We coat printing screens for textile and sign printers, and we want to put our own automatic coating machine into customers' shops and look after it there. It coats both faces of an upright screen at once, with a trough of photo emulsion on each side. Hand coating depends on who does it, and I want the same coat every time. The everyday screen is 710 wide by 900 high on a 30 x 30 mm frame profile, coated over at least 500 x 500 mm. Customers will also bring frames up to 1,000 x 1,300, 45 mm thick and 15 kg, and we can sell them other troughs for those. Each trough holds 1 kg. Coating speed is adjustable up to 150 mm/s, with the return at 200 mm/s.

One operator loads by hand at an open front, so whatever grips the frame must press a finger with less than 150 N. The rooms are damp, emulsion drips, and people wipe down with water. Keep the machine within 2.4 m wide, 1.2 m deep and 2.4 m high with everything that sticks out, and under 450 kg. It must roll to its place. There is 220 V single phase, 1 kW at most, and air at 0.6 MPa. It needs CE marking. One technician must be able to change wearing parts on site, from catalogue stock.

We'll build 20 a year, and parts and labour should stay under 12,000 euros each. We have a general metal shop with sheet work, welding, machining, some plastics work and painting, and suppliers for castings, forgings, mouldings, extrusions, springs, gears, rubber and plating. Our press brake folds up to 1,250 mm, and the milling table takes a little over a metre.

---

### What has to move, and how far

The tallest frame is 1,300 mm and the ceiling 2,400, so the first question is which part travels. The cost aim decides how many motors there are.

| Choice | Taken | Rejected, at the brief's limits |
|---|---|---|
| Coating stroke | troughs rise past a standing screen | a rising screen needs 2 x 1,300 = 2,600 mm of height |
| Lift | one servo, cross shaft, a belt at each side | two servos add a motor, brake and drive; two screws of 5 mm lead must turn at 2,400 rpm and still need linking |
| Tilt axis | on the lip | on the bar 120 behind, the lip would drop 120 x sin 45° = 85 mm |
| Pressing on the mesh | air cylinders, force set by pressure | a motor sets position, while the mesh yields |
| Frame height | beam set by hand | a motor axis for an occasional adjustment |
| Columns | tube frame, flat skins | folded columns 2,000 high exceed the 1,250 brake |

The result is a portal with a 1,530 mm opening. Controls and motor stand in the left column, the counterweight in the right. The carriage reaches through 20 mm wall slots on fingers 15 wide.

### Lifting two full troughs evenly

I estimate the loaded carriage at 51 kg. A steel counterweight of 60 x 120 x 440 mm weighs 25 kg, which leaves (51 - 25) x 9.81 = 255 N, or about 300 N with friction. Without it, weight alone would take the 500 N at which I limit the drive.

The 400 W servo gives 1.27 N m. Through 50:1 at 75% that is 47.6 N m, within the reducer's 60. On the pulley's 31.8 mm radius it makes 1,500 N. At 3,000 rpm the shaft turns once a second and moves the belts 200 mm, so the return speed is just reached. A brake on the motor holds the carriage: the 255 N ask 255 x 0.0318 / 50 = 0.16 N m of it, and brakes for this motor are rated near its own 1.27.

At 47.6 N m the 25 mm shaft sees about 17 MPa of shear beside a keyway; even tripled by the notch that is 51, where 303 yields in shear at about 110. Half the working load, carried across to the far pulley, twists it by 0.09 mm at the belt. It is 1,995 long, too long for the mill, so it has two halves. Their clamp coupling is tightened once the carriage is level. Splashes through the wall slots would rust bare steel, so the shaft is stainless and the lift rails are bought chrome-plated.

Each saddle runs on two blocks of a 20 mm profile rail. Its 250 N share hangs at most 95 mm inward of the belt and rope that lift it, which alone puts up to 250 x 95 / 130 = 183 N on each block, far below the 17 kN or so at which catalogues rate this size. The carriage's right end floats along its pins, so an error of up to 2 mm in the width of the welded frame doesn't jam it.

### Bringing a lip to a soft mesh

Two 20 mm bore cylinders push each trough. The lip parks 72 mm from the mesh and the stroke is 80, so the stroke ends 8 past the mesh and air pressure is meant to set the load. Two cylinders give 2 x 314 mm² x 0.5 MPa = 314 N. The two troughs' pressures may differ by 0.15 MPa at most, so with both lips on the mesh the screen is pushed sideways with no more than 94 N. I estimate that mesh and beam give 6 to 8 mm under that, which leaves little or nothing of the 8. The give must be measured before release, and if it uses up the stroke, the two pressures must be held closer together.

A slide beam joins the two ends. It evens out friction, but isn't stiff enough to keep a trough square if one end jams. So reed switches at both ends must report the mesh before a trough tilts.

The lip is milled to R1 about the tilt axis, so its contact stays put as the trough turns 45°. About 8 kg lies 95 mm behind the axis and needs 7.5 N m. Two cylinders on a 60 mm lever give 18.8, level and fully tilted alike. The front trough's bar then passes a 50 mm thick frame by 3 mm.

The trough holds 1,720 mm² x 565 mm = 0.97 litres with the surface 4 mm under the lip.

### Gripping the frame, and minding the hand

The lower bar stands still. The clamp beam slides on four rods, takes frames from 480 to 1,465 high and hangs on two 55 N balancers. Three clamps press the frame against datum pins. At 0.2 MPa a 25 mm bore gives 98 N, and the jaw's levers make that 98 x 26 / 23 = 111 N at the pad with the jaw shut. With the jaw open by 55°, its slanted slot raises this to 111 / cos² 55° = 337 N.

The end of the stroke moves with the beam. For the 900 mm frame, coating stops at 605 mm, a safety switch trips at 620 and rubber buffers meet at 630.

### Pieces and processes

At 20 a year no piece earns a casting or moulding tool. The trough section is the one die.

| Pieces | Material | Process and what it asks |
|---|---|---|
| Frame tubes, base arms | S235 | sawn, drilled, welded; rivet nuts where walls are thin |
| Floor and head plates, torque arm | S235, 8 mm | laser, holes in a jig |
| Skins | DC01, 1.2 mm | laser, flat, welded and ground |
| Walls, covers, roof | 5052, 2 and 3 mm | laser; inner walls folded in two lengths under 1,250 |
| Saddles, weight guides, end, slide and side plates | 6061 | laser, drilled, anodised |
| Carriage beams, clamp beam, lower bar | 6061 bar | sawn, drilled or tapped |
| Forks, slide blocks, tilt arms, clamp bodies | 6061 | milled |
| Rail pads | 6061 | milled over 1,540, longer than our table; two settings must be proved straight, or a supplier found, before release |
| Troughs | 6063 | extruded; lip and ends milled |
| Trough caps | acetal | milled |
| Trays, jaws | 304 | laser, fold and weld; milled |
| Clevises, datum pins | 303 | milled; turned |
| Cross shaft | 303 | ground bar, keyseated |

### Standing and rolling

Arms put the front feet 470 mm before the mesh. With 350 kg over the middle, the forward pull at the top that tips the machine rises from 3,430 x 282 / 2,100 = 460 N to 770 N. Four 150 kg castors hang just clear of the floor until the feet are wound up.

### Bought parts, cables and air

Guides, belts, bearings, cylinders, valves and all controls are catalogue items. A drag chain takes eight air tubes and one bus cable to the carriage, and coiled tubes follow the clamp beam. An emergency stop brakes the lift and vents approach and tilt, while the clamps keep hold of the screen.

### Assembly and service

Weld and coat the frame, then fit feet, cross shaft, shimmed rails, belts, saddles, guide rods and inner walls. Counterweight, end trays, carriage, lower bar, clamp beam and troughs follow, then drip tray, controls and covers. The counterweight's bushes leave 0.1 mm on its two rods, so each end of the rods is tightened with the weight run up to it. The belts are open lengths clamped at the saddles, so they change without lifting the shaft. The drip tray slides out to the front for washing.

### Check against the brief

| Target | Verdict |
|---|---|
| 500 x 500 mm on both faces | met: 565 x 600 common to both |
| Frames 1,000 x 1,300, 45 thick | met for holding: about 1,130 x 1,465, 50 thick; longer troughs to be tested |
| 15 kg frame | to be tested |
| 1 kg per trough | met: even at 1.0 kg per litre the surface stays 3 mm under the lip |
| 150 mm/s coating, 200 return | met, with no margin on the return |
| Same coat every time | to be tested |
| Grip under 150 N | missed: 111 N with the jaw shut, but up to 337 N on a finger caught with it open |
| 2.4 x 1.2 x 2.4 m | met before the light curtain is added: 2,166 x about 1,020 x 2,180, air lever shut |
| Under 450 kg, rolls | met by estimate, 350 kg; to be weighed |
| 220 V, 1 kW, 0.6 MPa | met: 400 W motor and about 60 W of 24 V loads |
| Damp, wiped down | missed in part: most surfaces are anodised, stainless, plated or coated, but the 220 V gear isn't closed to water; the rest to be tested |
| CE marking | missed until the opening, the open clamps and the 220 V gear are made safe; the rest to be tested |
| Service on site | missed in part: the counterweight runs on catalogue bushes, as plain guides would be one more spare of our own, but the trough caps, and the troughs whose lips rub on the mesh, are our own pieces and need spares in stock; work by one technician to be tested. May both stay our own spares? |
| 12,000 euros | not costed, so parts and labour must be priced before release; one lift motor, the hand-set beam and sawn and laser-cut pieces serve it |

Weak spots I accept or must mend:
- The opening has no door or light curtain. A trough can press with 314 N at full pressure and the lift going down with about 750 N, the drive's 500 plus the weight left over, so it needs a light curtain across the front, closed at its sides, and an interlocked door at the back, which brake the lift and vent approach and tilt. The air lever stands in the door's way and must move aside; the curtain's distance follows from the measured stopping time and must fit the 1.2 m depth.
- The everyday screen keeps uncoated strips of about 140 mm at its foot and 160 at its head, measured from the frame's edges.
- An open clamp presses harder than the brief allows. The jaws must close at 0.08 MPa, which makes 337 x 0.08 / 0.2 = 135 N, and get 0.2 only once a switch at each reports it shut; whether the cylinders move freely at 0.08 is to be tested, and the force on a finger measured, as 0.09 would already make 152 N.
- After an overrun, the clamp beam must be lifted off its switch by hand.
- Water can reach the 220 V gear in the left column through the wall slots. It needs a closed housing to IP54, with the drive's heat worked out.

### Open to hands and to water

The model that follows doesn't have the light curtain, the back door with the air lever moved aside, the clamps' two pressures or the housing for the 220 V gear yet. All of them hold up its release.

design.py (build123d, millimetres) builds the pieces and their assembly, and ends with product, the parts list, where each made piece names the folder of its shop programs. Its other words: bodies: what moves as one, the first standing still; joins: how the copies of a body hold; joints: a tree, each at 0 in the pose drawn; stops: copies that meet at the end of a range; loops: pins that close a linkage; couples: gears, screws, belts and cables; cables: drawn only; order: each copy with the way it comes from, and how far; show: about six seconds of the product at work; carries: the load of its use; yearly: how many are made in a year; spec: the ratings, loads, sizes and flows of such a product; drives: what moves each axis; tools: tool points with their payload; unit: two parts of one bought reducer or screw. Part 1 of 5:

FILE: design.py
"""Automatic double-sided screen emulsion coater: a portal that draws two tilting troughs up an upright printing screen."""

import math
from collections import defaultdict
from functools import cache
from itertools import pairwise

from build123d import *


# X runs from the middle of the opening and Y from the mesh. A size that ends in _U is a distance from X = 0, to either side.
SIDES = (-1, 1)

# Portal
LEFT_X, RIGHT_X, OPEN_U, FACE_Y = -1155, 1005, 765, 300
BASE_Z, TOP_Z = 100, 2100
PLATE, TUBE_W, TUBE_H = 10, 30, 90
SKIN, COVER_T, WALL_T, DECK, LIGHT_WALL, HEAVY_WALL = 1.2, 2, 3, 8, 2, 3
EDGE_BREAK = 0.3  # on the cut edges that a hand meets
MID_X = (LEFT_X + RIGHT_X) / 2
FRAME_L = RIGHT_X - LEFT_X - 2 * COVER_T
FRAME_Y = FACE_Y - SKIN
TUBE_Y, INNER_Y = FRAME_Y - TUBE_W / 2, FRAME_Y - TUBE_W
SILL_Z, FLOOR_Z = BASE_Z + TUBE_H, BASE_Z + DECK
ROOF_Z = TOP_Z - COVER_T
HEAD_Z = ROOF_Z - TUBE_H
SOFFIT_Z, CEILING_Z = HEAD_Z - SKIN, HEAD_Z - DECK
WALL_U = OPEN_U + SKIN
POST_U = WALL_U + TUBE_W / 2
OUTER_U = {-1: -LEFT_X, 1: RIGHT_X}
SLOT_Y, SLOT_W, SLOT_L = 225, 20, 1712  # ISO 13857: from a slot of 20, the way round fold and guard to a belt nip is 120 or more
WALL_Z, WALL_H, WALL_GAP = (SILL_Z + SOFFIT_Z) / 2, SOFFIT_Z - SILL_Z - 1, 0.5
WALL_FOLD, WALL_BEND, WALL_SEAM = 23, 4, 1280
WALL_BAR, WALL_BAR_Y, WALL_BAR_HOLES = (20, 15, 160), 195, (20, 60, 100, 140)
WALL_BAR_U, SPLICE_Z = WALL_U + WALL_BAR[0] / 2, WALL_SEAM - WALL_BAR[2] / 2
# Wall panels: from, to, and the heights of their screws
WALL_PANELS = {"Lower": (SILL_Z, WALL_SEAM, [FLOOR_Z + z for z in WALL_BAR_HOLES[2:]] + [SPLICE_Z + z for z in WALL_BAR_HOLES[:2]]),
               "Upper": (WALL_SEAM, SOFFIT_Z, [CEILING_Z - z for z in WALL_BAR_HOLES[2:]] + [SPLICE_Z + z for z in WALL_BAR_HOLES[2:]])}
SEAM_Z = (337, 1861)
WALL_SCREW_Z, PLINTH_SCREW_Z = tuple(WALL_Z + z for z in (-885, -295, 295, 885)), (210, 280)
COVER_SCREW_Z, HEAD_SCREW_Z = (380, 860, 1340, 1820), (1885, 1985)
OUTER_SCREW_Z = PLINTH_SCREW_Z + COVER_SCREW_Z + HEAD_SCREW_Z
PULL_Y, PULL_Z, PULL_CUT = -125, 1047, (26, 134)
BOSS, BOSS_Y, EYE_SPREAD = (50, 32, 20), 282, 715
JOINT_PAD, JOINT_PAD_U, SILL_PAD_U = (55, 30, 12), 686, 710
ARM_W, ARM_H, ARM_L, ARM_Z = 50, 100, 183, 170
FLANGE_T, FLANGE_H, ARM_BOLT_Z, ARM_FOOT_Y = 20, 150, (165, 235), -470
WELD_BUSH_D, WELD_BUSH_L, STUD_HOLE = 16, 33, 21
FLOOR_PAD = (150, 150, 3)
CASTOR_IN, CASTOR_Y, CASTOR_HOLES = 55, 225, 50
NAME_PLATE = (320, 60, 2)
ROOF_SCREWS = (-1040, -520, 0, 520, 1040)
UPRIGHT_U, UPRIGHT_W, UPRIGHT_D = 856, 40, 100
HEAD_PLATE_U, HEAD_TONGUE_U, HEAD_TONGUE_Y = (767, 905), 985, (-220, -60)
BEARER_X, BEARER_W, BEARER_H = (-600, 0, 600), 40, 80
TRAY_Z, TRAY_T, TRAY_RIM, TRAY_SCREW_Y = BASE_Z + BEARER_H, 1, 10, 50
TRAY_L, TRAY_W, TRAY_FLANGE_Y, TRAY_SEAM = 1150, 2 * INNER_Y - 2, 294, 0.2  # it is longer than the longest trough, and holds 5 litres
END_TRAY_U, END_TRAY_L = 669, 184
TRAY_SCREWS, END_TRAY_SCREWS = (-300, 0, 300), (600, SILL_PAD_U)
SILL_SCREWS = TRAY_SCREWS + tuple(s * u for s in SIDES for u in END_TRAY_SCREWS)

# Lift
LIFT_RANGE = (-50, 1180)  # up to just under the clamp beam at its highest
SHAFT_D, SHAFT_Y, BEARER_NOTCH, COUPLING_X, SHAFT_LEAD_IN = 25, 125, 32, -100, (0.5, 2)
SHAFT_X = {-1: (-1080, COUPLING_X - 1), 1: (COUPLING_X + 1, 915)}  # the cross shaft is longer than the mill, so it has two halves
PILLOW_U, PILLOW_H, PILLOW_L, PILLOW_FOOT, PILLOW_HOLES, RISER_W = 880, 36.5, 140, 15, 105, 40  # UCP205
SHAFT_Z = FLOOR_Z + PLATE + PILLOW_H
KEY_W, KEY_H, KEY_L, KEYWAY = 8, 7, 40, 4  # DIN 6885 A
BELT_U, BELT_W, BELT_TEETH, BELT_PITCH = 835, 20, 25, 8  # S8M
PULLEY_D, BELT_BACK_D, BELT_CENTRES, PULLEY_KEY_U = 62.3, 67, 1772, 827
IDLER_Z = SHAFT_Z + BELT_CENTRES
GUARD_U, GUARD_Y, GUARD_W = 831, 170, 50
CHEEK_W, CHEEK_H, CHEEK_Z, CHEEK_HOLES = 100, 170, 1912, 120
REDUCER_X, REDUCER_L, REDUCER_HUB, HYPOID_OFFSET, MOTOR_UP, RATIO = -1010, 100, 104, 15, 100, 50
TORQUE_ARM, TORQUE_HOLES, TORQUE_RIM, TORQUE_BUSH, TORQUE_POST, TORQUE_POST_HOLES = 130, 64, 10, (22, 16), (25, 50, 62), 30
TORQUE_ARM_X = REDUCER_X - (REDUCER_L + DECK) / 2
TORQUE_POST_X, TORQUE_POST_Y = TORQUE_ARM_X + (TORQUE_BUSH[1] + TORQUE_POST[0]) / 2, SHAFT_Y - TORQUE_ARM
COLLAR_D, COLLAR_W = 45, 15
MOTOR_HOLES = 70 / math.sqrt(2)  # 60 mm servo flange, circle of 70
MOTOR_SOCKETS = {"Motor plug": (70, 17), "Brake plug": (109, 8), "Encoder plug": (143, 12)}  # height and thread: no plug fits another's socket
SOCKET_OUT, PLUG_L = 44, 30
KEY_X = {-1: (REDUCER_X, -PULLEY_KEY_U), 1: (PULLEY_KEY_U,)}
RAIL_U, RAIL_Z, RAIL_L, RAIL_PITCH, RAIL_HOLES = 832, 1055, 1480, 60, 25  # size 20 profile rail
RAIL_SCREWS = [(k - RAIL_HOLES // 2) * RAIL_PITCH for k in range(RAIL_HOLES)]
RAIL_PAD, RAIL_GROOVE, PAD_HOLES, PAD_SINK = (60, 1540, 15), (-10, 12, 3), 42, (11, 6.5)  # the groove's first flank is the rail's reference edge
PAD_U = RAIL_U - RAIL_GROOVE[2]
PAD_SEATS, PAD_SEAT_H, SHIM_T = (-720, -360, 0, 360, 720), 40, UPRIGHT_U - PLATE - PAD_U - RAIL_PAD[2]
BLOCK_Z, BLOCK_H, BLOCK_HOLES, BLOCK_THREAD, BLOCK_SINK = (425, 555), 30, (32, 36), 6, 1  # HGH20CA
SADDLE_W, SADDLE_H, SADDLE_T, SADDLE_Z = 510, 210, 12, 490
SADDLE_U = RAIL_U - BLOCK_H - SADDLE_T
SWEEP = (LIFT_RANGE[1] - LIFT_RANGE[0] + SADDLE_H) / 2  # how far the saddle's edges go from the rail's middle
TRIP, OVERRUN = 4, 8  # from there to the limit switches and to the buffers
SENSOR_DEEP, SENSOR_GRIP = 50, 40
SENSOR_Y, SENSOR_Z, SENSOR_HOLES = -40, (RAIL_Z - SWEEP - TRIP, SADDLE_Z - SADDLE_H / 2, RAIL_Z + SWEEP + TRIP), 26
STOP, BUFFER_D, BUFFER_H, BUFFER_U = (RAIL_PAD[0], 25, PAD_U - SADDLE_U), 20, 15, 798
STOP_AT = SWEEP + OVERRUN + BUFFER_H + STOP[1] / 2
BELT_BRACKET, GRIP_HOLES, GRIP_PITCH = (60, 20, 140), (32, 44), 72
BELT_BRACKET_Y = SHAFT_Y - BELT_BACK_D / 2 - BELT_BRACKET[1] / 2
ANCHOR, ANCHOR_Z, CHAIN_ANCHOR_L = (60, 25, 40), 570, 92
CHAIN, CHAIN_ROOM, CHAIN_R, CHAIN_HOLES = (26, 22), (20, 16), 48, 20  # drag chain, outside and inside; its nine lines fill a third of it
CHAIN_U, CHAIN_TOP, CHAIN_END_Z, CHAIN_GUIDE_W, GUIDE_HOLES = 879, 1290, 600, 30, 15
COIL_U, COIL_Y, CLIP_Z, CLIP_L = 872, 200, 582, 20
FORK_W, FORK_D, FORK_GAP, FORK_BASE, FORK_TIP, FORK_HOLES = 46, 32, 30.2, 12, 12, 22
FORK_AXIS = {"Idler": 60, "Sheave": 50}
WHEEL_W, BEARING_D, BEARING_SEAT, BEARING_W, AXLE_D, AXLE_L, AXLE_PLAY = 26, 32, 31.98, 10, 12, 54, 0.02  # 6201 in N7
WHEEL_SHOULDER_D, CIRCLIP_GROOVE, CLIP_GROOVE, CLIP_AT = 28, (33.7, 1.3), (10, 1.3), 23.1  # DIN 472 and DIN 6799
IDLER_FLANGE_D, IDLER_TREAD = 70, 22
SHEAVE_D, SHEAVE_RIM_D, GROOVE_R, GROOVE_AT, ROPE_D = 60, 66, 2, 6, 3
ROPE_U, ROPE_Y, SHEAVE_Z = 850, -125, HEAD_Z + FORK_AXIS["Sheave"]
SHEAVE_U = {-1: ROPE_U - SHEAVE_D / 2, 1: ROPE_U + SHEAVE_D / 2}
MOVING_LEG_Y = ROPE_Y + (ANCHOR[1] + CHAIN[1]) / 2
FIXED_LEG_Y = MOVING_LEG_Y - 2 * CHAIN_R
CHAIN_GUIDE_Y = FIXED_LEG_Y - (CHAIN[1] + PLATE) / 2
WEIGHT, WEIGHT_U, WEIGHT_TOP = (60, 120, 440), ROPE_U + SHEAVE_D, 1880
WEIGHT_ROD_D, WEIGHT_ROD_U, WEIGHT_ROD_PITCH, WEIGHT_BUSH_D, WEIGHT_RIM = 12, 960, 80, 14, 16
ROPE_SLOT, ROPE_EYE_ROOM = (30, 14), 40
ROD_D, ROD_U, ROD_L = 20, 830, CEILING_Z - FLOOR_Z
STOP_POST_U = 852  # behind the rod; the saddle passes it at 40, where ISO 13854 asks 25 for a finger
BALANCER, BALANCER_U, BALANCER_Y, BALANCER_HOLES, BALANCER_FOOT = (140, 54, 76), 868, -189, 156, 4
BALANCE_EYE_U, BALANCE_EYE_UP = 806, 100

# Carriage, given for the front trough. The rear one is turned about, LIP_STEP higher, with its ends STAGGER further in.
END_U, END_Z, END_CORNER = 750, (360, 500), 40
BAR_W, BAR_H, END_HOLES = 20, 40, 20
TIE_Y, TIE_Z = -240, 385
BAR_Y, SLIDE_BAR_Z = -190, 442
TROUGH_BAR_W, TROUGH_BAR_Y = 30, -193  # tilted and fully advanced, the bar passes a frame 50 thick
LIP_Y, LIP_Z = -73, 512
LIP_STEP, STAGGER = 5, 37
APPROACH, TILT = 80, 45  # the stroke ends 8 past the mesh; under one lip with 95 N, mesh and beam give 6 to 8, so the air sets the force
FINGER_W, FINGER_H, FINGER_PITCH, FINGER_Z = 15, 75, 25, 435
FINGER_SCREWS, FINGER_DOWELS, FLOAT, DOWEL_L, DOWEL_SLIP = 30, 60, 2, 20, 6.02  # the carriage's right end floats along X on its pins
DOWEL_SLOT, DOWEL_ROOM = (7, 6.05), 12  # a finger's second dowel stands in a slot, which takes 0.5 of error in their pitch either way
MINI_RAIL_Y, MINI_Z, MINI_RAIL_L, MINI_SCREWS = -80, 425, 150, (-60, -20, 20, 60)  # MGN15
MINI_BLOCK_Y, MINI_H, MINI_HOLES, MINI_THREAD, MINI_GRIP, MINI_SINK = -115, 16, 25, 4, 21.6, 6.5  # MGN15H
SLIDE_U, ARM_U = 696, 684.5
SLIDE_BLOCK_L, SLIDE_BLOCK_Z, SLIDE_SCREWS, ROD_SEAT = 40, (-20, 65), (6, 32), 17
SLIDE_BLOCK_T = END_U - MINI_H - SLIDE_U - PLATE
PUSH_U, PUSH_Y, PUSH_Z, PUSH_HOLES = 725, -167, 475, 22
BRACKET_NOSE, BRACKET_H = 17, 40
BARREL_D, NOSE_D, NOSE_L, ROD_SHOULDER, ROD_THREAD, PORT_OUT = 27, 22, 20, 24, 20, 30  # ISO 6432, bore 20
PUSH_BODY, TILT_BODY, TILT_STROKE, TILT_EYE, ROD_END = 148, 109, 50, 121, 36
PORT_IN, REED_AT, REED_NOSE, REED_OUT, REED_L = 8, 32, 28, 16, 22
CRANK, TILT_U = (-60, -25), 673.5
TILT_PINS = TILT_EYE + ROD_SHOULDER + 4 + ROD_END
SLIDE_NOSE, SLIDE_BACK, SLIDE_DEEP, SLIDE_CHIN, SLIDE_TAIL = 14, -130, -105, -20, 30
ARM_NOSE, ARM_RIM, PIVOT_BUSH_D, SPACER = 13, 12, 12, (12, 8.2)
TROUGH_L = {"Front": 590, "Rear": 565}
TROUGH_BACK, TROUGH_DEEP, TROUGH_WALL, LIP_R = -87, -45, 6, 1  # 1 kg of emulsion stands 4 under the lip, and tilted 7 under the caps' rim
TROUGH_SECTION = [(0, LIP_R), (-2, LIP_R), (-72, TROUGH_DEEP), (TROUGH_BACK + TROUGH_WALL, TROUGH_DEEP), (TROUGH_BACK + TROUGH_WALL, 20), (TROUGH_BACK, 20),
                  (TROUGH_BACK, TROUGH_DEEP - TROUGH_WALL), (-67, TROUGH_DEEP - TROUGH_WALL), (-14, -18), (0, -LIP_R)]
CAP_OUTLINE, CAP_T, CAP_CORNER = [(0, 0), (-28, 28), (-89, 28), (-89, -53), (-40, -53)], 5, 5  # LIP_R inside the cap's edge
CAP_SCREWS = [(-84, 12), (-84, -48), (-48, -34), (-17, -14.5)]
HOLDER_U, HOLDER_W, HOLDER_HOLES, HOLDER_SCREW_Z = 140, 40, 20, 10
HOLDER_Y, HOLDER_Z, HOLDER_PLAY = (-30, LIP_Y + TROUGH_BACK - TROUGH_BAR_Y), (-15, 30), 0.3
HOLDER_PIN_IN = 12  # dowels in the bars place the troughs sideways
BOX, BOX_Z, BOX_HOLES, BOX_PITCH, FITTING = (80, 30, 28), 380, 60, 14, 6  # air manifolds and sensor boxes
SENSOR_BOX_H = 42
UNDER_Z = 345  # where the carriage's lines pass under the saddle and the end plate
TUBE_CLIP_X, LANE_PITCH, LANE = (-470, -240, 240, 470), 22, (9, 13)

# Screen, clamp beam and clamps. A clamp's sizes run from the middle of its beam.
SCREEN_W, SCREEN_H, SCREEN_BAR, SCREEN_Z, MESH_T = 710, 900, 30, 376, 0.1
BEAM_W, BEAM_H, BEAM_GAP, BEAM_HOLES = 30, 25, 42, 15
BEAM_Z, LOWER_Z, LOWER_L = SCREEN_Z + SCREEN_H + BEAM_GAP, SCREEN_Z - BEAM_GAP, 1240
BEAM_RANGE = (-420, 565)
SIDE_U, SIDE_L, SIDE_H, SIDE_Z = 746, 520, 100, 1280
SLIDER, LONG_SLIDER, BUSH_D = (60, 35, 80), (70, 35, 180), 23  # the long ones keep the beam from cocking
OVERRUN_U, OVERRUN_GRIP = 806, 17
STOP_POST_L = SIDE_Z + BEAM_RANGE[0] - SLIDER[2] / 2 - BUFFER_H - FLOOR_Z
CLAMP_U, CLAMP_W, CLAMP_TOP, CLAMP_BACK, CLAMP_PLAY = 320, 36, 38, 20, 0.2
STRAP, STRAP_HOLES = (35, 70, 10), 50
CLAMP_OUTLINE = [(CLAMP_BACK, CLAMP_TOP), (-70, CLAMP_TOP), (-70, 28), (-27, 28), (-27, -10), (-31, -18), (-31, -38), (-12, -38),
                 (-4, -BEAM_GAP), (8, -BEAM_GAP), (8, -66), (CLAMP_BACK, -66)]  # the beam is set with the shoe at BEAM_GAP on the frame, 3 below the open pads
CLAMP_ROOTS = [CLAMP_OUTLINE[k] for k in (3, 4, 7, 9)]
PIN_D, PIN_SEAT, FLAG_T, DATUM_D, DATUM_TIGHT = 6, 5.98, 3, 12, 0.03
FLAG_OUTLINE = [(-35, 50), (-35, -50), (-10, -50), (-10, -160), (10, -160), (10, -50), (15, -40), (15, 50)]
DATUM_SHANK, CLEVIS_HOLE, JAW_RIM, JAW_TOE, CLAMP_SHELF = 10, 24, 7, 9, 10
JAW_PIVOT, JAW_T, JAW_GAP, JAW_SWING, JAW_POCKET = (-22, -28), 12, 12.4, 55, (-13, -5)
JAW_SLOT, JAW_LEG = (26, 45.5, 6.2), (41, 53)
RAM_Y, RAM_HOLES, RAM_L = -48, 26, 79  # ISO 21287, bore 25
PAD_Z, PAD_D, DATUM_Z, DATUM_H = -51, 14, -54, 8
RAM_W, RAM_PORTS, ELBOW_OUT, ELBOW_L = 40, (7, 72), 10, 16
CLEVIS_W, CLEVIS_T, CLEVIS_SLOT, CLEVIS_TOP = 20, 12, 15, 22
SEAT_Y, SEAT_HOLES = (-55, 20), 20
SIDE_STOP_W, SIDE_STOP_Y, SIDE_STOP_Z = 20, (-30, 25), (-10, 65)
STUD_FOOT, STUD_L = (40, 140, 20), 185
FRAME_SENSOR_X, FRAME_SENSOR_HOLES = 517, 44

# Controls
PANEL_X, PANEL_Z, PANEL_W, PANEL_H, PANEL_T = -965, 1440, 290, 556, 2
PANEL_SCREWS = [(x, z) for x in (-133, 133) for z in (-267, 0, 267)]
PANEL_WINDOW = (240, 500)
HMI_UP, HMI_BEZEL, HMI_CUT, HMI_GLASS = 118, (167, 135), (156, 124), (116, 92)
BUTTON_HOLE, BUTTON_D = 22.3, 22  # IEC 60947-5-1
BUTTON_DEEP, HMI_DEEP = 42, 50
BUTTONS = {"Power lamp": [(0, 227)], "Start button": [(-64, 7), (0, 7)], "Emergency stop": [(64, 7)],
           "Push button": [(x, z) for x in (-25, 25, 75) for z in (-68, -135)], "Selector": [(-75, -68), (-75, -135), (0, -206)]}
INLET_X, ISOLATOR_Z, MAINS_Z, AIR_Z = -1090, 1500, 520, 440
LEVER_AT, LEVER_L, LEVER_TAIL, LEVER_LEAN = (-717, 360, 537), 120, 40, 18
VALVE_X, VALVE_HOLES, VALVE_L = -850, 80, 64
FILTER_X, FILTER_Z, FILTER_W, FILTER_OUT, FILTER_HOLES = -960, 610, 40, 28, 56
BACK_SCREWS = [(VALVE_X, LEVER_AT[2] + s * VALVE_HOLES / 2) for s in SIDES] + [(FILTER_X + s * FILTER_HOLES / 2, FILTER_Z) for s in SIDES]
GEAR_X, GEAR_T = -(UPRIGHT_U + UPRIGHT_W + TUBE_W), 2
GEAR_Y, GEAR_Z, GEAR_BAR_Z, GEAR_SCREW_Y = (-200, 250), (570, 1765), (660, 1740), (-180, 180)
DIN_Y, DIN_Z, DIN_L, DIN_HOLES = 25, (1600, 1360), 340, 320  # EN 60715 TH35
DUCT_Y, DUCT_Z, DUCT_L, DUCT_SCREWS = (-175, 225), 1200, 1000, (-480, 0, 480)
DUCT_W, DUCT_DEEP, DUCT_PITCH = 40, 80, 40
# Control gear: places (y, z) on the gear plate, then width, height and depth
RAIL_GEAR = {"Breaker": ([(150, DIN_Z[0])], 36, 85, 75), "Contactor": ([(95, DIN_Z[0])], 45, 77, 90),
             "Power supply": ([(20, DIN_Z[0])], 40, 125, 118), "Safety relay": ([(-70, DIN_Z[0])], 45, 100, 118),
             "PLC": ([(-45, DIN_Z[1])], 150, 90, 88), "Terminal strip": ([(110, DIN_Z[1])], 120, 56, 50)}
PLATE_GEAR = {"Servo drive": ([(60, 1120)], 40, 168, 170), "Mains filter": ([(150, 1120)], 50, 110, 45),
              "Valve island": ([(-60, 900)], 120, 80, 60), "Trough regulator": ([(-40, 740), (30, 740)], 40, 70, 50),
              "Dump valve": ([(130, 770)], 50, 110, 60), "Clamp regulator": ([(115, 905)], 40, 70, 50)}
EARTH_STUD, DRIVE_PLUGS, PLUG_H, VALVE_PORTS = (170, 960), (-55, -15, 25, 60), 12, (-10, 10, -28, 28)
FRAME_EARTH, COVER_EARTH, PANEL_EARTH = (-1100, 0), (0, 560), (-90, -215)
PEDAL_AT, PEDAL_L = (-610, -330, 0), 110
GROMMET_X, GROMMET_D = {-1: -674, 1: -940}, 12  # in the front and the back of the base tube
EARTH_H, FILTER_TERMINAL = 16, 12
EAR, TERMINAL_PITCH = 8, 10  # EAR runs from a unit's end to its fixing screw

NUT_16, ROPE_EYE_H, WASHER_T = 14.8, 36, 1.6  # heights of ISO 4032 M16, DIN 580 M8 and ISO 7089 M6
RIVET_NUT, CLINCH_HOLE = {4: (6, 10), 6: (9, 15)}, 5.4  # shank and length of flush rivet nuts, and the hole of an M4 clinch nut
AIR_THREAD = (13.157, 1.337)  # G1/4

X, Y, Z = Vector(1, 0, 0), Vector(0, 1, 0), Vector(0, 0, 1)
CUT = Mode.SUBTRACT
STANDING = (Align.CENTER, Align.CENTER, Align.MIN)
CLEAR = {3: 3.4, 4: 4.5, 5: 5.5, 6: 6.6, 8: 9, 10: 11, 16: 18}  # ISO 273
BLIND = {3: 10, 4: 12, 5: 14, 6: 20, 8: 19}  # depths of blind tapped holes
SUNK_HEAD = 2.24  # ISO 10642: head over thread


# Features. Each works on the piece that is being built.


def at(point, way=Z, x=None):
    """A place whose z points along way; if that is level, its y points up."""
    return Location(Plane(point, x_dir=x or (Z.cross(way) if abs(way.Z) < 0.5 else X), z_dir=way))


def pair(pitch, about=0):
    return (about - pitch / 2, about + pitch / 2)


def square(w, h, z=0):
    return [(x, y, z) for x in pair(w) for y in pair(h)]


def block(xs, ys, zs, mode=Mode.ADD):
    with Locations((min(xs), min(ys), min(zs))):
        Box(*(abs(b - a) for a, b in (xs, ys, zs)), align=Align.MIN, mode=mode)


def pegs(points, way, d, length, mode=Mode.ADD):
    with Locations(*(at(p, way) for p in points)):
        Cylinder(d / 2, length, align=STANDING, mode=mode)


def holes(points, way, d, depth):
    pegs(points, way, d, depth, CUT)


def sinks(points, way, d, across):
    with Locations(*(at(p, way) for p in points)):
        Cone(across / 2, d / 2, (across - d) / 2, align=STANDING, mode=CUT)


def through(points, d, thick):
    """Holes through a plate that lies about z = 0."""
    holes([(p[0], p[1], thick / 2) for p in points], -Z, d, thick)


def sunk(points, thread, thick, faces=SIDES, deeper=0):
    """Holes for ISO 10642 screws; sunk from both faces, so that one plate serves left and right."""
    through(points, CLEAR[thread], thick)
    for s in faces:
        sinks([(p[0], p[1], s * thick / 2) for p in points], Z * -s, CLEAR[thread], SUNK_HEAD * thread + 2 * deeper)


def nut_seats(points, way, thread=4, wall=LIGHT_WALL):
    """Holes for flush rivet nuts in a tube's wall."""
    shank, _ = RIVET_NUT[thread]
    holes(points, way, shank, wall)
    sinks(points, way, shank, shank + 1)


def turned(*steps, mode=Mode.ADD):
    """Round steps about z, each (diameter, from, to)."""
    for d, z0, z1 in steps:
        pegs([(0, 0, z0)], Z, d, z1 - z0, mode)


def revolved(points):
    """A solid of revolution about z from (radius, z) points."""
    with BuildSketch(Plane.XZ) as section:
        Polygon(*points, align=None)
    revolve(section.sketch.faces(), Axis.Z)


def hexagon(across, z0, z1, mode=Mode.ADD):
    with BuildSketch(Plane.XY.offset(z0)) as section:
        RegularPolygon(across / 2, 6, major_radius=False)
    extrude(section.sketch, z1 - z0, mode=mode)


def plate(outline, thick, radius=0):
    """A plate about z = 0, from its corners."""
    with BuildSketch() as face:
        Polygon(*outline, align=None)
        if radius:
            fillet(face.vertices(), radius)
    extrude(face.sketch.moved(Pos(0, 0, -thick / 2)), thick, dir=Z)


def panel(xs, ys, thick, radius=0):
    plate([(xs[0], ys[0]), (xs[1], ys[0]), (xs[1], ys[1]), (xs[0], ys[1])], thick, radius)


def windows(points, w, h, radius, z0, z1, mode=CUT):
    with BuildSketch(Plane.XY.offset(z0)) as face:
        with Locations(*points):
            RectangleRounded(w, h, radius)
    extrude(face.sketch, z1 - z0, mode=mode)


def slots(points, length, w, z0, z1, angle=0, mode=CUT):
    with BuildSketch(Plane.XY.offset(z0)) as face:
        with Locations(*points):
            SlotOverall(length, w, rotation=angle)
    extrude(face.sketch, z1 - z0, mode=mode)


def tube(plane, w, h, wall, length):
    """Rectangular tube about its middle, along the plane's normal."""
    with BuildSketch(plane.offset(-length / 2)) as section:
        RectangleRounded(w, h, 2 * wall)
        RectangleRounded(w - 2 * wall, h - 2 * wall, wall, mode=CUT)
    extrude(section.sketch, length)


def folded_section(plane, wide, high, thick, radius):
    """A sheet with two edges folded up."""
    with BuildSketch(plane) as section:
        Rectangle(wide, high, align=(Align.CENTER, Align.MIN))
        with Locations((0, thick)):
            Rectangle(wide - 2 * thick, high, align=(Align.CENTER, Align.MIN), mode=CUT)
        fillet(section.vertices().group_by(Axis.Y)[1], radius)
        fillet(section.vertices().group_by(Axis.Y)[0], radius + thick)
    return section.sketch


def lead_in(piece, radius, size=0.5):
    """Chamfers the round edges of that radius at both ends of a piece along z."""
    rims = [e for e in piece.edges().filter_by(GeomType.CIRCLE) if abs(e.radius - radius) < 1e-6]
    ends = ShapeList(rims).group_by(Axis.Z)
    chamfer(ends[0] + ends[-1], size)


def break_edges(piece):
    """Chamfers a flat sheet's outline on both faces."""
    faces = piece.faces().filter_by(Plane.XY)
    chamfer([edge for face in faces for edge in face.outer_wire().edges()], EDGE_BREAK)


def dowel_slot(mouth, way):
    """A blind slot for a dowel, upright as its piece is fitted."""
    with BuildSketch(Plane(at(mouth, way))) as face:
        SlotOverall(*DOWEL_SLOT, rotation=90)
    extrude(face.sketch, DOWEL_ROOM, mode=CUT)


# Welded frame


@cache
def make_base_tube():
    with BuildPart() as p:
        tube(Plane.YZ, TUBE_W, TUBE_H, LIGHT_WALL, FRAME_L)
        holes([(s * POST_U - MID_X, 0, -TUBE_H / 2) for s in SIDES], Z, STUD_HOLE, LIGHT_WALL)  # for the feet's studs
        for f, x in GROMMET_X.items():
            holes([(x - MID_X, f * TUBE_W / 2, 0)], Y * -f, GROMMET_D, LIGHT_WALL)
        holes([(s * POST_U - MID_X, -TUBE_W / 2, ARM_BOLT_Z[0] - BASE_Z - TUBE_H / 2) for s in SIDES], Y, WELD_BUSH_D, TUBE_W)
        nut_seats([(x - MID_X, 0, TUBE_H / 2) for x in SILL_SCREWS], -Z)
    return p.part


@cache
def make_header_tube():
    with BuildPart() as p:
        tube(Plane.YZ, TUBE_W, TUBE_H, LIGHT_WALL, FRAME_L)
        holes([(s * EYE_SPREAD, 0, TUBE_H / 2) for s in SIDES], -Z, STUD_HOLE, LIGHT_WALL)
        nut_seats([(x, 0, TUBE_H / 2) for x in ROOF_SCREWS], -Z)
    return p.part


def post(screws, bolts=()):
    middle = (SILL_Z + HEAD_Z) / 2
    with BuildPart() as p:
        tube(Plane.XY, TUBE_W, TUBE_W, LIGHT_WALL, HEAD_Z - SILL_Z)
        nut_seats([(TUBE_W / 2, 0, z - middle) for z in screws], -X)
        for z in bolts:
            holes([(0, -TUBE_W / 2, z - middle)], Y, WELD_BUSH_D, TUBE_W)
    return p.part


@cache
def make_inner_post():
    return post(WALL_SCREW_Z, ARM_BOLT_Z[1:])


@cache
def make_outer_post():
    return post(OUTER_SCREW_Z)


@cache
def make_upright():
    with BuildPart() as p:
        tube(Plane.XY, UPRIGHT_W, UPRIGHT_D, LIGHT_WALL, ROD_L)
        nut_seats([(UPRIGHT_W / 2, SENSOR_Y, z - FLOOR_Z - ROD_L / 2) for middle in SENSOR_Z for z in pair(SENSOR_HOLES, middle)], -X)
    return p.part


@cache
def make_pad_seat():
    with BuildPart() as p:
        Box(RAIL_PAD[0], PAD_SEAT_H, PLATE)
        through([(x, 0) for x in pair(PAD_HOLES)], 6, PLATE)
    return p.part


@cache
def make_gear_bar():
    with BuildPart() as p:
        tube(Plane.XZ, TUBE_W, TUBE_W, LIGHT_WALL, -2 * GEAR_Y[0])
        nut_seats([(-TUBE_W / 2, y, 0) for y in GEAR_SCREW_Y], X)
    return p.part


@cache
def make_tray_bearer():
    with BuildPart() as p:
        tube(Plane.XZ, BEARER_W, BEARER_H, HEAVY_WALL, 2 * INNER_Y)
        block(pair(BEARER_W), pair(BEARER_NOTCH, SHAFT_Y), (0, BEARER_H / 2), CUT)
        nut_seats([(0, s * TRAY_SCREW_Y, BEARER_H / 2) for s in SIDES], -Z, 6, HEAVY_WALL)
    return p.part


def floor_plate(s):
    """The floor of a column, about the foot of its upright's inner face."""
    x = lambda u: s * (u - UPRIGHT_U)
    with BuildPart() as p:
        panel(sorted((x(WALL_U), x(OUTER_U[s] - COVER_T))), pair(2 * INNER_Y), DECK)
        chamfer(p.edges().filter_by(Axis.Y), EDGE_BREAK)  # the ends stay square for their welds
        through([(x(OUTER_U[s] - CASTOR_IN) + a, f * CASTOR_Y + b) for f in SIDES for a, b, _ in square(CASTOR_HOLES, CASTOR_HOLES)], 6, DECK)
        through([(x(PILLOW_U), y) for y in pair(PILLOW_HOLES, SHAFT_Y)], CLEAR[10], DECK)
        through([(x(u), GUARD_Y) for u in pair(END_HOLES, GUARD_U)], CLEAR[5], DECK)
        through([(x(ROD_U), f * SLOT_Y) for f in SIDES] + [(x(STOP_POST_U), -SLOT_Y)], CLEAR[8], DECK)
        through([(x(WALL_BAR_U), f * WALL_BAR_Y) for f in SIDES], CLEAR[5], DECK)
        if s < 0:
            through([(x(-TORQUE_POST_X), y) for y in pair(TORQUE_POST_HOLES, TORQUE_POST_Y)], CLEAR[8], DECK)
            through([(x(u), CHAIN_GUIDE_Y) for u in pair(GUIDE_HOLES, CHAIN_U)], CLEAR[5], DECK)
            through([(FRAME_EARTH[0] + UPRIGHT_U, FRAME_EARTH[1])], 4, DECK)
        else:
            through([(x(WEIGHT_ROD_U), y) for y in pair(WEIGHT_ROD_PITCH, ROPE_Y)], CLEAR[6], DECK)
    return p.part


@cache
def make_left_floor():
    return floor_plate(-1)


@cache
def make_right_floor():
    return floor_plate(1)


@cache
def make_bay_floor():  # keeps hands under the machine off a drive pulley
    with BuildPart() as p:
        panel((BEARER_X[-1] + BEARER_W / 2 - WALL_U, 0), pair(2 * INNER_Y), SKIN)
    return p.part


@cache
def make_head_plate():
    x = lambda u: u - UPRIGHT_U
    with BuildPart() as p:
        panel([x(u) for u in HEAD_PLATE_U], pair(2 * FRAME_Y), DECK)
        block((x(HEAD_PLATE_U[1]), x(HEAD_TONGUE_U)), HEAD_TONGUE_Y, pair(DECK))
        for f in SIDES:
            block((x(WALL_U), x(WALL_U + TUBE_W + 0.5)), (f * (INNER_Y - 0.5), f * FRAME_Y), pair(DECK), CUT)
            block((x(WALL_U), x(WALL_U + WALL_FOLD)), pair(4 * WALL_T, f * (SLOT_Y - SLOT_W / 2 - WALL_T)), pair(DECK), CUT)
        through([(x(ROD_U), f * SLOT_Y) for f in SIDES] + [(x(u), SHAFT_Y) for u in pair(FORK_HOLES, BELT_U)], CLEAR[8], DECK)
        through([(x(u), y) for u in SHEAVE_U.values() for y in pair(FORK_HOLES, ROPE_Y)], CLEAR[8], DECK)
        through([(x(WEIGHT_ROD_U), y) for y in pair(WEIGHT_ROD_PITCH, ROPE_Y)], CLEAR[6], DECK)
        through([(x(u), GUARD_Y) for u in pair(END_HOLES, GUARD_U)], CLEAR[5], DECK)
        through([(x(WALL_BAR_U), f * WALL_BAR_Y) for f in SIDES], CLEAR[5], DECK)
        sunk([(x(u), CHAIN_GUIDE_Y) for u in pair(GUIDE_HOLES, CHAIN_U)], 5, DECK)
        through([(x(u), BALANCER_Y) for u in pair(BALANCER_HOLES, BALANCER_U)], 5, DECK)
        through([(x(BALANCE_EYE_U), BALANCER_Y)], ROPE_SLOT[1], DECK)
        slots([(x(u), ROPE_Y) for u in (ROPE_U, WEIGHT_U)], *ROPE_SLOT, *pair(DECK), angle=90)
    return p.part


@cache
def make_boss():
    with BuildPart() as p:
        Box(*BOSS)
        through([(0, 0)], 16, BOSS[2])
    return p.part


@cache
def make_joint_pad():
    with BuildPart() as p:
        Box(*JOINT_PAD)
    return p.part


@cache
def make_base_arm():
    with BuildPart() as p:
        tube(Plane.XZ, ARM_W, ARM_H, HEAVY_WALL, ARM_L)
        holes([(0, ARM_FOOT_Y + FACE_Y + FLANGE_T + ARM_L / 2, -ARM_H / 2)], Z, STUD_HOLE, HEAVY_WALL)
    return p.part


@cache
def make_arm_flange():
    with BuildPart() as p:
        panel(pair(ARM_W), (0, FLANGE_H), FLANGE_T)
        through([(0, z - BASE_Z) for z in ARM_BOLT_Z], CLEAR[10], FLANGE_T)
    return p.part


@cache
def make_weld_bush():  # takes an arm's bolt
    return sleeve(WELD_BUSH_D, 10, WELD_BUSH_L)


@cache
def make_floor_pad():
    with BuildPart() as p:
        panel(pair(FLOOR_PAD[0]), pair(FLOOR_PAD[1]), FLOOR_PAD[2], 3)
    return p.part


# Skins and covers. They are longer than the brake, so they are flat panels; the skins' corners are welded and ground


@cache
def make_control_front():
    with BuildPart() as p:
        panel((LEFT_X - PANEL_X, -OPEN_U - PANEL_X), (BASE_Z - PANEL_Z, TOP_Z - PANEL_Z), SKIN)
        break_edges(p)
        windows([(0, 0)], *PANEL_WINDOW, 5, *pair(SKIN))
        through(PANEL_SCREWS, CLINCH_HOLE, SKIN)
        through([(-POST_U - PANEL_X, z - PANEL_Z) for z in ARM_BOLT_Z], CLEAR[10], SKIN)
    return p.part


@cache
def make_control_back():
    with BuildPart() as p:
        panel((LEFT_X - INLET_X, -OPEN_U - INLET_X), (0, TOP_Z - BASE_Z), SKIN)
        break_edges(p)
        through([(0, z - BASE_Z) for z in (ISOLATOR_Z, MAINS_Z, AIR_Z)], BUTTON_HOLE, SKIN)
        nut_seats([(x - INLET_X, z - BASE_Z, -SKIN / 2) for x, z in BACK_SCREWS], Z, wall=SKIN)
    return p.part


@cache
def make_column_front():
    with BuildPart() as p:
        panel((0, RIGHT_X - OPEN_U), (0, TOP_Z - BASE_Z), SKIN)
        break_edges(p)
        through([(POST_U - OPEN_U, z - BASE_Z) for z in ARM_BOLT_Z], CLEAR[10], SKIN)
    return p.part


@cache
def make_column_back():
    with BuildPart() as p:
        panel((0, RIGHT_X - OPEN_U), (0, TOP_Z - BASE_Z), SKIN)
        break_edges(p)
    return p.part


@cache
def make_header_face():
    with BuildPart() as p:
        panel(pair(2 * OPEN_U), (0, TOP_Z - SOFFIT_Z), SKIN)
        chamfer(p.edges().filter_by(Axis.X), EDGE_BREAK)  # the ends stay square for their butt welds
    return p.part


@cache
def make_soffit():
    with BuildPart() as p:
        panel(pair(2 * WALL_U), pair(2 * FRAME_Y), SKIN)
    return p.part


@cache
def make_side_head():
    with BuildPart() as p:
        panel(pair(2 * FRAME_Y - 3), (1, ROOF_Z - SEAM_Z[1] - 0.5), COVER_T, 2)
        break_edges(p)
        through([(f * TUBE_Y, z - SEAM_Z[1]) for f in SIDES for z in HEAD_SCREW_Z], CLEAR[4], COVER_T)
    return p.part


@cache
def make_wall_strip():
    """The inner wall outside a slot; its ears close the slot's ends."""
    with BuildPart() as p:
        panel((SLOT_Y - SLOT_W / 2 + WALL_GAP, FRAME_Y - WALL_GAP), pair(WALL_H), WALL_T)
        windows([(SLOT_Y - SLOT_W / 2, 0)], 2 * SLOT_W, SLOT_L, 3, *pair(WALL_T))
        break_edges(p)
        sunk([(TUBE_Y, z - WALL_Z) for z in WALL_SCREW_Z], 4, WALL_T, faces=[1])
    return p.part


def wall_panel(name):
    """The inner wall between the slots, kept flat by its folds. Either panel comes off once carriage and beam are run past the other."""
    low, high, screws = WALL_PANELS[name]
    spots = [(x, z - (low + high) / 2, 0) for x in pair(2 * WALL_BAR_Y) for z in screws]
    with BuildPart() as p:
        extrude(folded_section(Plane.XZ, 2 * SLOT_Y - SLOT_W, WALL_FOLD, WALL_T, WALL_BEND), (high - low) / 2 - WALL_GAP, both=True)
        holes(spots, Z, CLEAR[4], WALL_T)
        sinks(spots, Z, CLEAR[4], SUNK_HEAD * 4)
    return p.part


@cache
def make_lower_wall():
    return wall_panel("Lower")


@cache
def make_upper_wall():
    return wall_panel("Upper")


@cache
def make_wall_bar():  # holds the wall panels to floor, head plate and each other
    deep, wide, length = WALL_BAR
    with BuildPart() as p:
        block(pair(deep), pair(wide), (0, length))
        holes([(-deep / 2, 0, z) for z in WALL_BAR_HOLES], X, 4, BLIND[4])
        holes([(0, 0, 0)], Z, 5, BLIND[5])
    return p.part


@cache
def make_side_cover():
    with BuildPart() as p:
        panel(pair(2 * FRAME_Y - 3), (2, SEAM_Z[1] - SEAM_Z[0] - 2), COVER_T, 2)
        break_edges(p)
        windows([(PULL_Y, PULL_Z - SEAM_Z[0])], *PULL_CUT, 2, *pair(COVER_T))
        through([(f * TUBE_Y, z - SEAM_Z[0]) for f in SIDES for z in COVER_SCREW_Z], CLEAR[4], COVER_T)
    return p.part


@cache
def make_plinth_cover():
    with BuildPart() as p:
        panel(pair(2 * FRAME_Y - 3), (0, SEAM_Z[0] - BASE_Z - 2), COVER_T, 2)
        break_edges(p)
        through([(f * TUBE_Y, z - BASE_Z) for f in SIDES for z in PLINTH_SCREW_Z], CLEAR[4], COVER_T)
    return p.part


@cache
def make_roof():
    with BuildPart() as p:
        panel(pair(RIGHT_X - LEFT_X), pair(2 * FRAME_Y - 1), COVER_T)
        windows([(s * EYE_SPREAD, f * FACE_Y) for s in SIDES for f in SIDES], BOSS[0] + 12, 2 * BOSS[1] + 16, 3, *pair(COVER_T))
        break_edges(p)
        through([(x, f * TUBE_Y) for x in ROOF_SCREWS for f in SIDES], CLEAR[4], COVER_T)
    return p.part


@cache
def make_name_plate():
    with BuildPart() as p:
        panel(pair(NAME_PLATE[0]), pair(NAME_PLATE[1]), NAME_PLATE[2], 3)
    return p.part


@cache
def make_button_plate():
    with BuildPart() as p:
        panel(pair(PANEL_W), pair(PANEL_H), PANEL_T, 12)
        break_edges(p)
        windows([(0, HMI_UP)], *HMI_CUT, 1, *pair(PANEL_T))
        through([spot for spots in BUTTONS.values() for spot in spots], BUTTON_HOLE, PANEL_T)
        through(PANEL_SCREWS, CLEAR[4], PANEL_T)
    return p.part


def gear_nuts():
    """Where screws enter the gear plate from the front."""
    spots = [(y, z) for z in DIN_Z for y in pair(DIN_HOLES, DIN_Y)] + [(y, DUCT_Z + z) for y in DUCT_Y for z in DUCT_SCREWS]
    spots += [(y, z) for places, _, h, _ in PLATE_GEAR.values() for y, middle in places for z in pair(h + 2 * EAR, middle)]
    return spots + [EARTH_STUD]


@cache
def make_gear_plate():
    with BuildPart() as p:
        panel(GEAR_Y, (0, GEAR_Z[1] - GEAR_Z[0]), GEAR_T, 5)
        through([(y, z - GEAR_Z[0]) for y in GEAR_SCREW_Y for z in GEAR_BAR_Z], CLEAR[4], GEAR_T)
        through([(y, z - GEAR_Z[0]) for y, z in gear_nuts() + [(COIL_Y, CLIP_Z)]], CLINCH_HOLE, GEAR_T)
    return p.part


def tray_section():
    """Across a tray: floor, two rims and the flanges that lie on the sills."""
    outer, inner, top = TRAY_W / 2, TRAY_W / 2 - TRAY_T, TRAY_RIM + TRAY_T
    bends = {(outer, 0): 2 * TRAY_T, (outer, TRAY_RIM): TRAY_T, (inner, top): 2 * TRAY_T, (inner, TRAY_T): TRAY_T}
    with BuildSketch(Plane.YZ) as section:
        Polygon((0, 0), (outer, 0), (outer, TRAY_RIM), (TRAY_FLANGE_Y, TRAY_RIM), (TRAY_FLANGE_Y, top), (inner, top), (inner, TRAY_T), (0, TRAY_T), align=None)
        for corner, radius in bends.items():
            fillet(section.vertices().sort_by_distance(corner)[0], radius)
        mirror(about=Plane.YZ)
    return section.sketch


def tray(length, screws, bolts=()):
    """A pan with four rims."""
    with BuildPart() as p:
        extrude(tray_section(), length / 2 - 2 * TRAY_T, both=True)
        extrude(folded_section(Plane.XZ, length, TRAY_RIM - TRAY_T, TRAY_T, TRAY_T), TRAY_W / 2 - 2 * TRAY_T, both=True)
        for s in SIDES:  # the corners and their reliefs are TIG welded watertight; the beads are left out
            block(pair(TRAY_T, s * (length - TRAY_T) / 2), pair(TRAY_W - 2 * (TRAY_T + TRAY_SEAM)), (2 * TRAY_T, TRAY_RIM - TRAY_T))
            block(pair(length - 2 * (TRAY_T + TRAY_SEAM)), pair(TRAY_T, s * (TRAY_W - TRAY_T) / 2), (2 * TRAY_T, TRAY_RIM - TRAY_T))
        lengthwise, crosswise = p.edges().filter_by(Axis.X).group_by(Axis.Y), p.edges().filter_by(Axis.Y).filter_by(lambda e: e.length > TRAY_W / 2)
        chamfer(lengthwise[0] + lengthwise[-1] + crosswise.group_by(Axis.Z)[-1], EDGE_BREAK)  # the flanges' edges and the end rims
        holes([(x, f * TUBE_Y, TRAY_RIM) for x in screws for f in SIDES], Z, CLEAR[4], TRAY_T)
        for x in bolts:
            holes([(x, f * TRAY_SCREW_Y, 0) for f in SIDES], Z, CLEAR[6], TRAY_T)
    return p.part


@cache
def make_drip_tray():  # it slides out to the front for washing, which also bares the shaft's coupling
    return tray(TRAY_L, TRAY_SCREWS)


@cache
def make_end_tray():  # stays under a stud foot, which is bedded on sealant
    return tray(END_TRAY_L, [u - END_TRAY_U for u in END_TRAY_SCREWS], [BEARER_X[-1] - END_TRAY_U])


@cache
def make_sill_pad():
    with BuildPart() as p:
        Box(*JOINT_PAD)
        through([(0, 0)], CLEAR[4], JOINT_PAD[2])
    return p.part


# Lift


def shaft_ends(s):
    """The lead-in at each end, as (radius, x) points."""
    (start, end), (drop, run), r = SHAFT_X[s], SHAFT_LEAD_IN, SHAFT_D / 2
    return [(r - drop, start), (r, start + run)], [(r, end - run), (r - drop, end)]


def cross_shaft(s):
    outline = [point for end in shaft_ends(s) for point in end]
    with BuildPart() as p:
        with BuildSketch():
            Polygon((SHAFT_X[s][0], 0), *((x, r) for r, x in outline), (SHAFT_X[s][1], 0), align=None)
        revolve(axis=Axis.X)
        slots([(x, 0) for x in KEY_X[s]], KEY_L, KEY_W, SHAFT_D / 2 - KEYWAY, SHAFT_D / 2)
    return p.part


@cache
def make_left_shaft():
    return cross_shaft(-1)


@cache
def make_right_shaft():
    return cross_shaft(1)


@cache
def make_bearing_riser():
    with BuildPart() as p:
        Box(RISER_W, PILLOW_L, PLATE)
        through([(0, y) for y in pair(PILLOW_HOLES)], CLEAR[10], PLATE)
    return p.part


@cache
def make_torque_arm():  # the reducer hangs on the shaft, and this only keeps it from turning
    hub, eye = TORQUE_HOLES / 2 + TORQUE_RIM, TORQUE_BUSH[0] / 2 + TORQUE_RIM
    half = [(hub, hub), (-hub, hub), (-TORQUE_ARM - eye, eye)]
    with BuildPart() as p:
        plate(half + [(x, -y) for x, y in half[::-1]], DECK, 8)
        through([(0, 0)], COLLAR_D + 5, DECK)
        through(square(TORQUE_HOLES, TORQUE_HOLES), CLEAR[6], DECK)
        through([(-TORQUE_ARM, 0)], TORQUE_BUSH[0], DECK)
        lead_in(p, TORQUE_BUSH[0] / 2)
    return p.part


@cache
def make_torque_post():
    thick, wide, high = TORQUE_POST
    with BuildPart() as p:
        block(pair(thick), pair(wide), (0, high))
        holes([(0, y, 0) for y in pair(TORQUE_POST_HOLES)], Z, 8, BLIND[8])
        holes([(-thick / 2, 0, SHAFT_Z - FLOOR_Z)], X, 8, thick)
    return p.part


@cache
def make_rail_pad():  # milled for the rail, and set straight and plumb on peeled shims
    wide, length, thick = RAIL_PAD
    fixings = [(x, y, thick / 2) for x in pair(PAD_HOLES) for y in PAD_SEATS]
    with BuildPart() as p:
        Box(wide, length, thick)
        block(RAIL_GROOVE[:2], pair(length), (thick / 2 - RAIL_GROOVE[2], thick / 2), CUT)
        through([(0, y) for y in RAIL_SCREWS], 5, thick)
        through(square(PAD_HOLES, 2 * STOP_AT), 6, thick)
        through(fixings, CLEAR[6], thick)
        holes(fixings, -Z, *PAD_SINK)
    return p.part


@cache
def make_saddle():
    with BuildPart() as p:
        panel(pair(SADDLE_W), pair(SADDLE_H), SADDLE_T, 8)
        sunk([(x, z + y - SADDLE_Z) for z in BLOCK_Z for x, y, _ in square(*BLOCK_HOLES)], 5, SADDLE_T, deeper=BLOCK_SINK)
        sunk([(BELT_BRACKET_Y, z) for z in pair(GRIP_PITCH)] + [(ROPE_Y, z - SADDLE_Z) for z in pair(END_HOLES, ANCHOR_Z)], 6, SADDLE_T)
        for pitch, d in ((FINGER_SCREWS, CLEAR[6]), (FINGER_DOWELS, PIN_SEAT)):
            through([(f * SLOT_Y, z - SADDLE_Z) for f in SIDES for z in pair(pitch, FINGER_Z)], d, SADDLE_T)
        holes([(f * SLOT_Y, SADDLE_H / 2, 0) for f in SIDES], -Y, 6, BLIND[6])
    return p.part


@cache
def make_belt_bracket():
    length, thick, high = BELT_BRACKET
    with BuildPart() as p:
        block((0, length), pair(thick), pair(high))
        for middle in pair(GRIP_PITCH):
            holes([(0, 0, middle)], X, 6, BLIND[6])
            holes([(BELT_U - SADDLE_U - SADDLE_T + x, thick / 2, middle + z) for x, z, _ in square(*GRIP_HOLES)], -Y, 5, thick)
    return p.part

def standing_bar(wide, pitch):
    """A flat bar from floor to head plate."""
    block(pair(wide), pair(PLATE), (0, ROD_L))
    for z, way in ((0, Z), (ROD_L, -Z)):
        holes([(x, 0, z) for x in pair(pitch)], way, 5, BLIND[5])


@cache
def make_belt_guard():  # stands between the rear slot and the belt
    with BuildPart() as p:
        standing_bar(GUARD_W, END_HOLES)
        holes([(-GUARD_W / 2, 0, z - FLOOR_Z) for z in pair(CHEEK_HOLES, CHEEK_Z)], X, 4, BLIND[4])
    return p.part


@cache
def make_chain_guide():  # backs the drag chain's standing leg
    with BuildPart() as p:
        standing_bar(CHAIN_GUIDE_W, GUIDE_HOLES)
        holes([(x, PLATE / 2, CHAIN_END_Z - FLOOR_Z) for x in pair(CHAIN_HOLES)], -Y, 4, PLATE)
    return p.part


@cache
def make_stop_post():  # its buffer ends the clamp beam's way down
    with BuildPart() as p:
        turned((BUFFER_D, 0, STOP_POST_L))
        holes([(0, 0, 0)], Z, 8, BLIND[8])
        holes([(0, 0, STOP_POST_L)], -Z, 6, BLIND[6])
    return p.part


@cache
def make_idler_cheek():  # covers the idler's nips
    with BuildPart() as p:
        panel((PLATE - CHEEK_W, PLATE), pair(CHEEK_H), COVER_T, 5)
        through([(0, z) for z in pair(CHEEK_HOLES)], CLEAR[4], COVER_T)
    return p.part


@cache
def make_stop_block():  # holds a buffer square to the saddle's edge
    with BuildPart() as p:
        Box(*STOP)
        sunk([(x, 0) for x in pair(PAD_HOLES)], 6, STOP[2], faces=[1])
        holes([(0, STOP[1] / 2, PAD_U - STOP[2] / 2 - BUFFER_U)], -Y, 6, STOP[1])
    return p.part


def anchor(length):
    """Reaches from a saddle to its rope."""
    _, thick, high = ANCHOR
    block((0, length), pair(thick), pair(high))
    holes([(0, 0, z) for z in pair(END_HOLES)], X, 6, BLIND[6])
    holes([(ROPE_U - SADDLE_U - SADDLE_T, 0, high / 2)], -Z, 8, BLIND[8])


@cache
def make_rope_anchor():
    with BuildPart() as p:
        anchor(ANCHOR[0])
    return p.part


@cache
def make_chain_anchor():  # carries the drag chain's end too
    with BuildPart() as p:
        anchor(CHAIN_ANCHOR_L)
        holes([(u - SADDLE_U - SADDLE_T, -ANCHOR[1] / 2, 0) for u in pair(CHAIN_HOLES, CHAIN_U)], Y, 4, BLIND[4])
    return p.part


def fork(reach):
    with BuildPart() as p:
        block(pair(FORK_W), pair(FORK_D), (-reach, FORK_TIP))
        fillet(p.edges().filter_by(Axis.Z), 2)
        block(pair(FORK_GAP), pair(FORK_D), (FORK_BASE - reach, FORK_TIP), CUT)
        holes([(-FORK_W / 2, 0, 0)], X, AXLE_D, FORK_W)
        sinks([(-FORK_W / 2, 0, 0)], X, AXLE_D, AXLE_D + 1)
        holes([(x, 0, -reach) for x in pair(FORK_HOLES)], Z, 8, FORK_BASE)
    return p.part


@cache
def make_idler_fork():  # its screws draw it up by 6 or let it down by 4
    return fork(FORK_AXIS["Idler"])


@cache
def make_sheave_fork():
    return fork(FORK_AXIS["Sheave"])


def bearing_seat():
    """A 6201 against a shoulder, behind a circlip."""
    turned((WHEEL_SHOULDER_D, *pair(WHEEL_W)), (BEARING_SEAT, -BEARING_W / 2, WHEEL_W / 2), mode=CUT)
    turned((CIRCLIP_GROOVE[0], BEARING_W / 2, BEARING_W / 2 + CIRCLIP_GROOVE[1]), mode=CUT)
    sinks([(0, 0, WHEEL_W / 2)], -Z, BEARING_SEAT, BEARING_SEAT + 1)


@cache
def make_idler():
    with BuildPart() as p:
        turned((IDLER_FLANGE_D, -WHEEL_W / 2, -IDLER_TREAD / 2), (PULLEY_D, *pair(IDLER_TREAD)), (IDLER_FLANGE_D, IDLER_TREAD / 2, WHEEL_W / 2))
        bearing_seat()
    return p.part


@cache
def make_sheave():
    with BuildPart() as p:
        turned((SHEAVE_RIM_D, *pair(WHEEL_W)))
        with BuildSketch(Plane.XZ):
            with Locations(*(((SHEAVE_D - ROPE_D) / 2, s * GROOVE_AT) for s in SIDES)):
                SlotOverall(12, 2 * GROOVE_R, align=(Align.MIN, Align.CENTER))
        revolve(axis=Axis.Z, mode=CUT)
        bearing_seat()
    return p.part


@cache
def make_axle():
    d = AXLE_D - AXLE_PLAY
    with BuildPart() as p:
        turned((d, *pair(2 * CLIP_AT)), (CLIP_GROOVE[0], *pair(AXLE_L)))
        turned((d, CLIP_AT + CLIP_GROOVE[1], AXLE_L / 2), (d, -AXLE_L / 2, -CLIP_AT - CLIP_GROOVE[1]))
        chamfer(p.edges().filter_by(GeomType.CIRCLE).sort_by(Axis.Z)[-1], 0.5)
    return p.part


def sleeve(outside, bore, length):
    with BuildPart() as p:
        turned((outside, 0, length))
        turned((bore, 0, length), mode=CUT)
    return p.part


@cache
def make_wheel_spacer():
    return sleeve(16, AXLE_D + 0.2, 10)


@cache
def make_counterweight():
    with BuildPart() as p:
        block(pair(WEIGHT[0]), pair(WEIGHT[1]), (-WEIGHT[2], 0))
        holes([(0, 0, 0)], -Z, 8, BLIND[8])
        holes([(0, y, 0) for y in pair(WEIGHT_ROD_PITCH)], -Z, 6, BLIND[6])
        holes([(0, y, -WEIGHT[2]) for y in pair(WEIGHT_ROD_PITCH)], Z, 6, BLIND[6])
    return p.part


@cache
def make_weight_guide():
    reach = WEIGHT_ROD_U - WEIGHT_U
    with BuildPart() as p:
        panel((-WEIGHT[0] / 2, reach + WEIGHT_RIM), pair(WEIGHT[1]), PLATE, 8)
        through([(0, 0)], ROPE_EYE_ROOM, PLATE)
        through([(0, y) for y in pair(WEIGHT_ROD_PITCH)], CLEAR[6], PLATE)
        through([(reach, y) for y in pair(WEIGHT_ROD_PITCH)], WEIGHT_BUSH_D, PLATE)
        lead_in(p, WEIGHT_BUSH_D / 2)
    return p.part


# Carriage


def finger(thick):
    """Screwed and dowelled to a saddle; an end plate hangs on the pin in its middle."""
    with BuildPart() as p:
        Box(FINGER_W, FINGER_H, thick)
        through([(0, y) for y in pair(FINGER_SCREWS)], 6, thick)
        holes([(0, -FINGER_DOWELS / 2, -thick / 2)], Z, DOWEL_SLIP, DOWEL_ROOM)
        dowel_slot((0, FINGER_DOWELS / 2, -thick / 2), Z)
        holes([(0, 0, thick / 2)], -Z, 8, BLIND[8])
    return p.part


@cache
def make_carriage_finger():
    return finger(SADDLE_U - END_U - PLATE)


@cache
def make_floating_finger():
    return finger(SADDLE_U - END_U - PLATE - FLOAT)


@cache
def make_end_plate():
    high = END_Z[1] - END_Z[0]
    half = [(FACE_Y - END_CORNER, 0), (FACE_Y, END_CORNER), (FACE_Y, high)]
    level = lambda spots: [(f * y, z - END_Z[0]) for f in SIDES for y, z in spots]
    stepped = lambda spots: [(f * y, z + LIP_STEP * (f < 0) - END_Z[0]) for f in SIDES for y, z in spots]
    with BuildPart() as p:
        plate([(-y, z) for y, z in half[::-1]] + half, PLATE, 5)
        break_edges(p)
        through(level([(SLOT_Y, FINGER_Z)]), PIVOT_BUSH_D, PLATE)
        lead_in(p, PIVOT_BUSH_D / 2)
        through(level([(SLOT_Y, z) for z in pair(FINGER_SCREWS, FINGER_Z)]), CLEAR[6], PLATE)
        sunk(level([(TIE_Y, z) for z in pair(END_HOLES, TIE_Z)]), 6, PLATE)
        sunk(stepped([(PUSH_Y + PLATE / 2, z) for z in pair(PUSH_HOLES, PUSH_Z)]), 5, PLATE)
        through(stepped([(MINI_RAIL_Y + y, MINI_Z) for y in MINI_SCREWS]), 3, PLATE)
        through(level([(BOX_HOLES / 2, BOX_Z)]), 4, PLATE)
        holes([(y, high, 0) for y in pair(END_HOLES, -SLOT_Y)], -Y, 3, BLIND[3])
        holes([(-SLOT_Y, 0, 0)], Y, 4, BLIND[4])
    return p.part
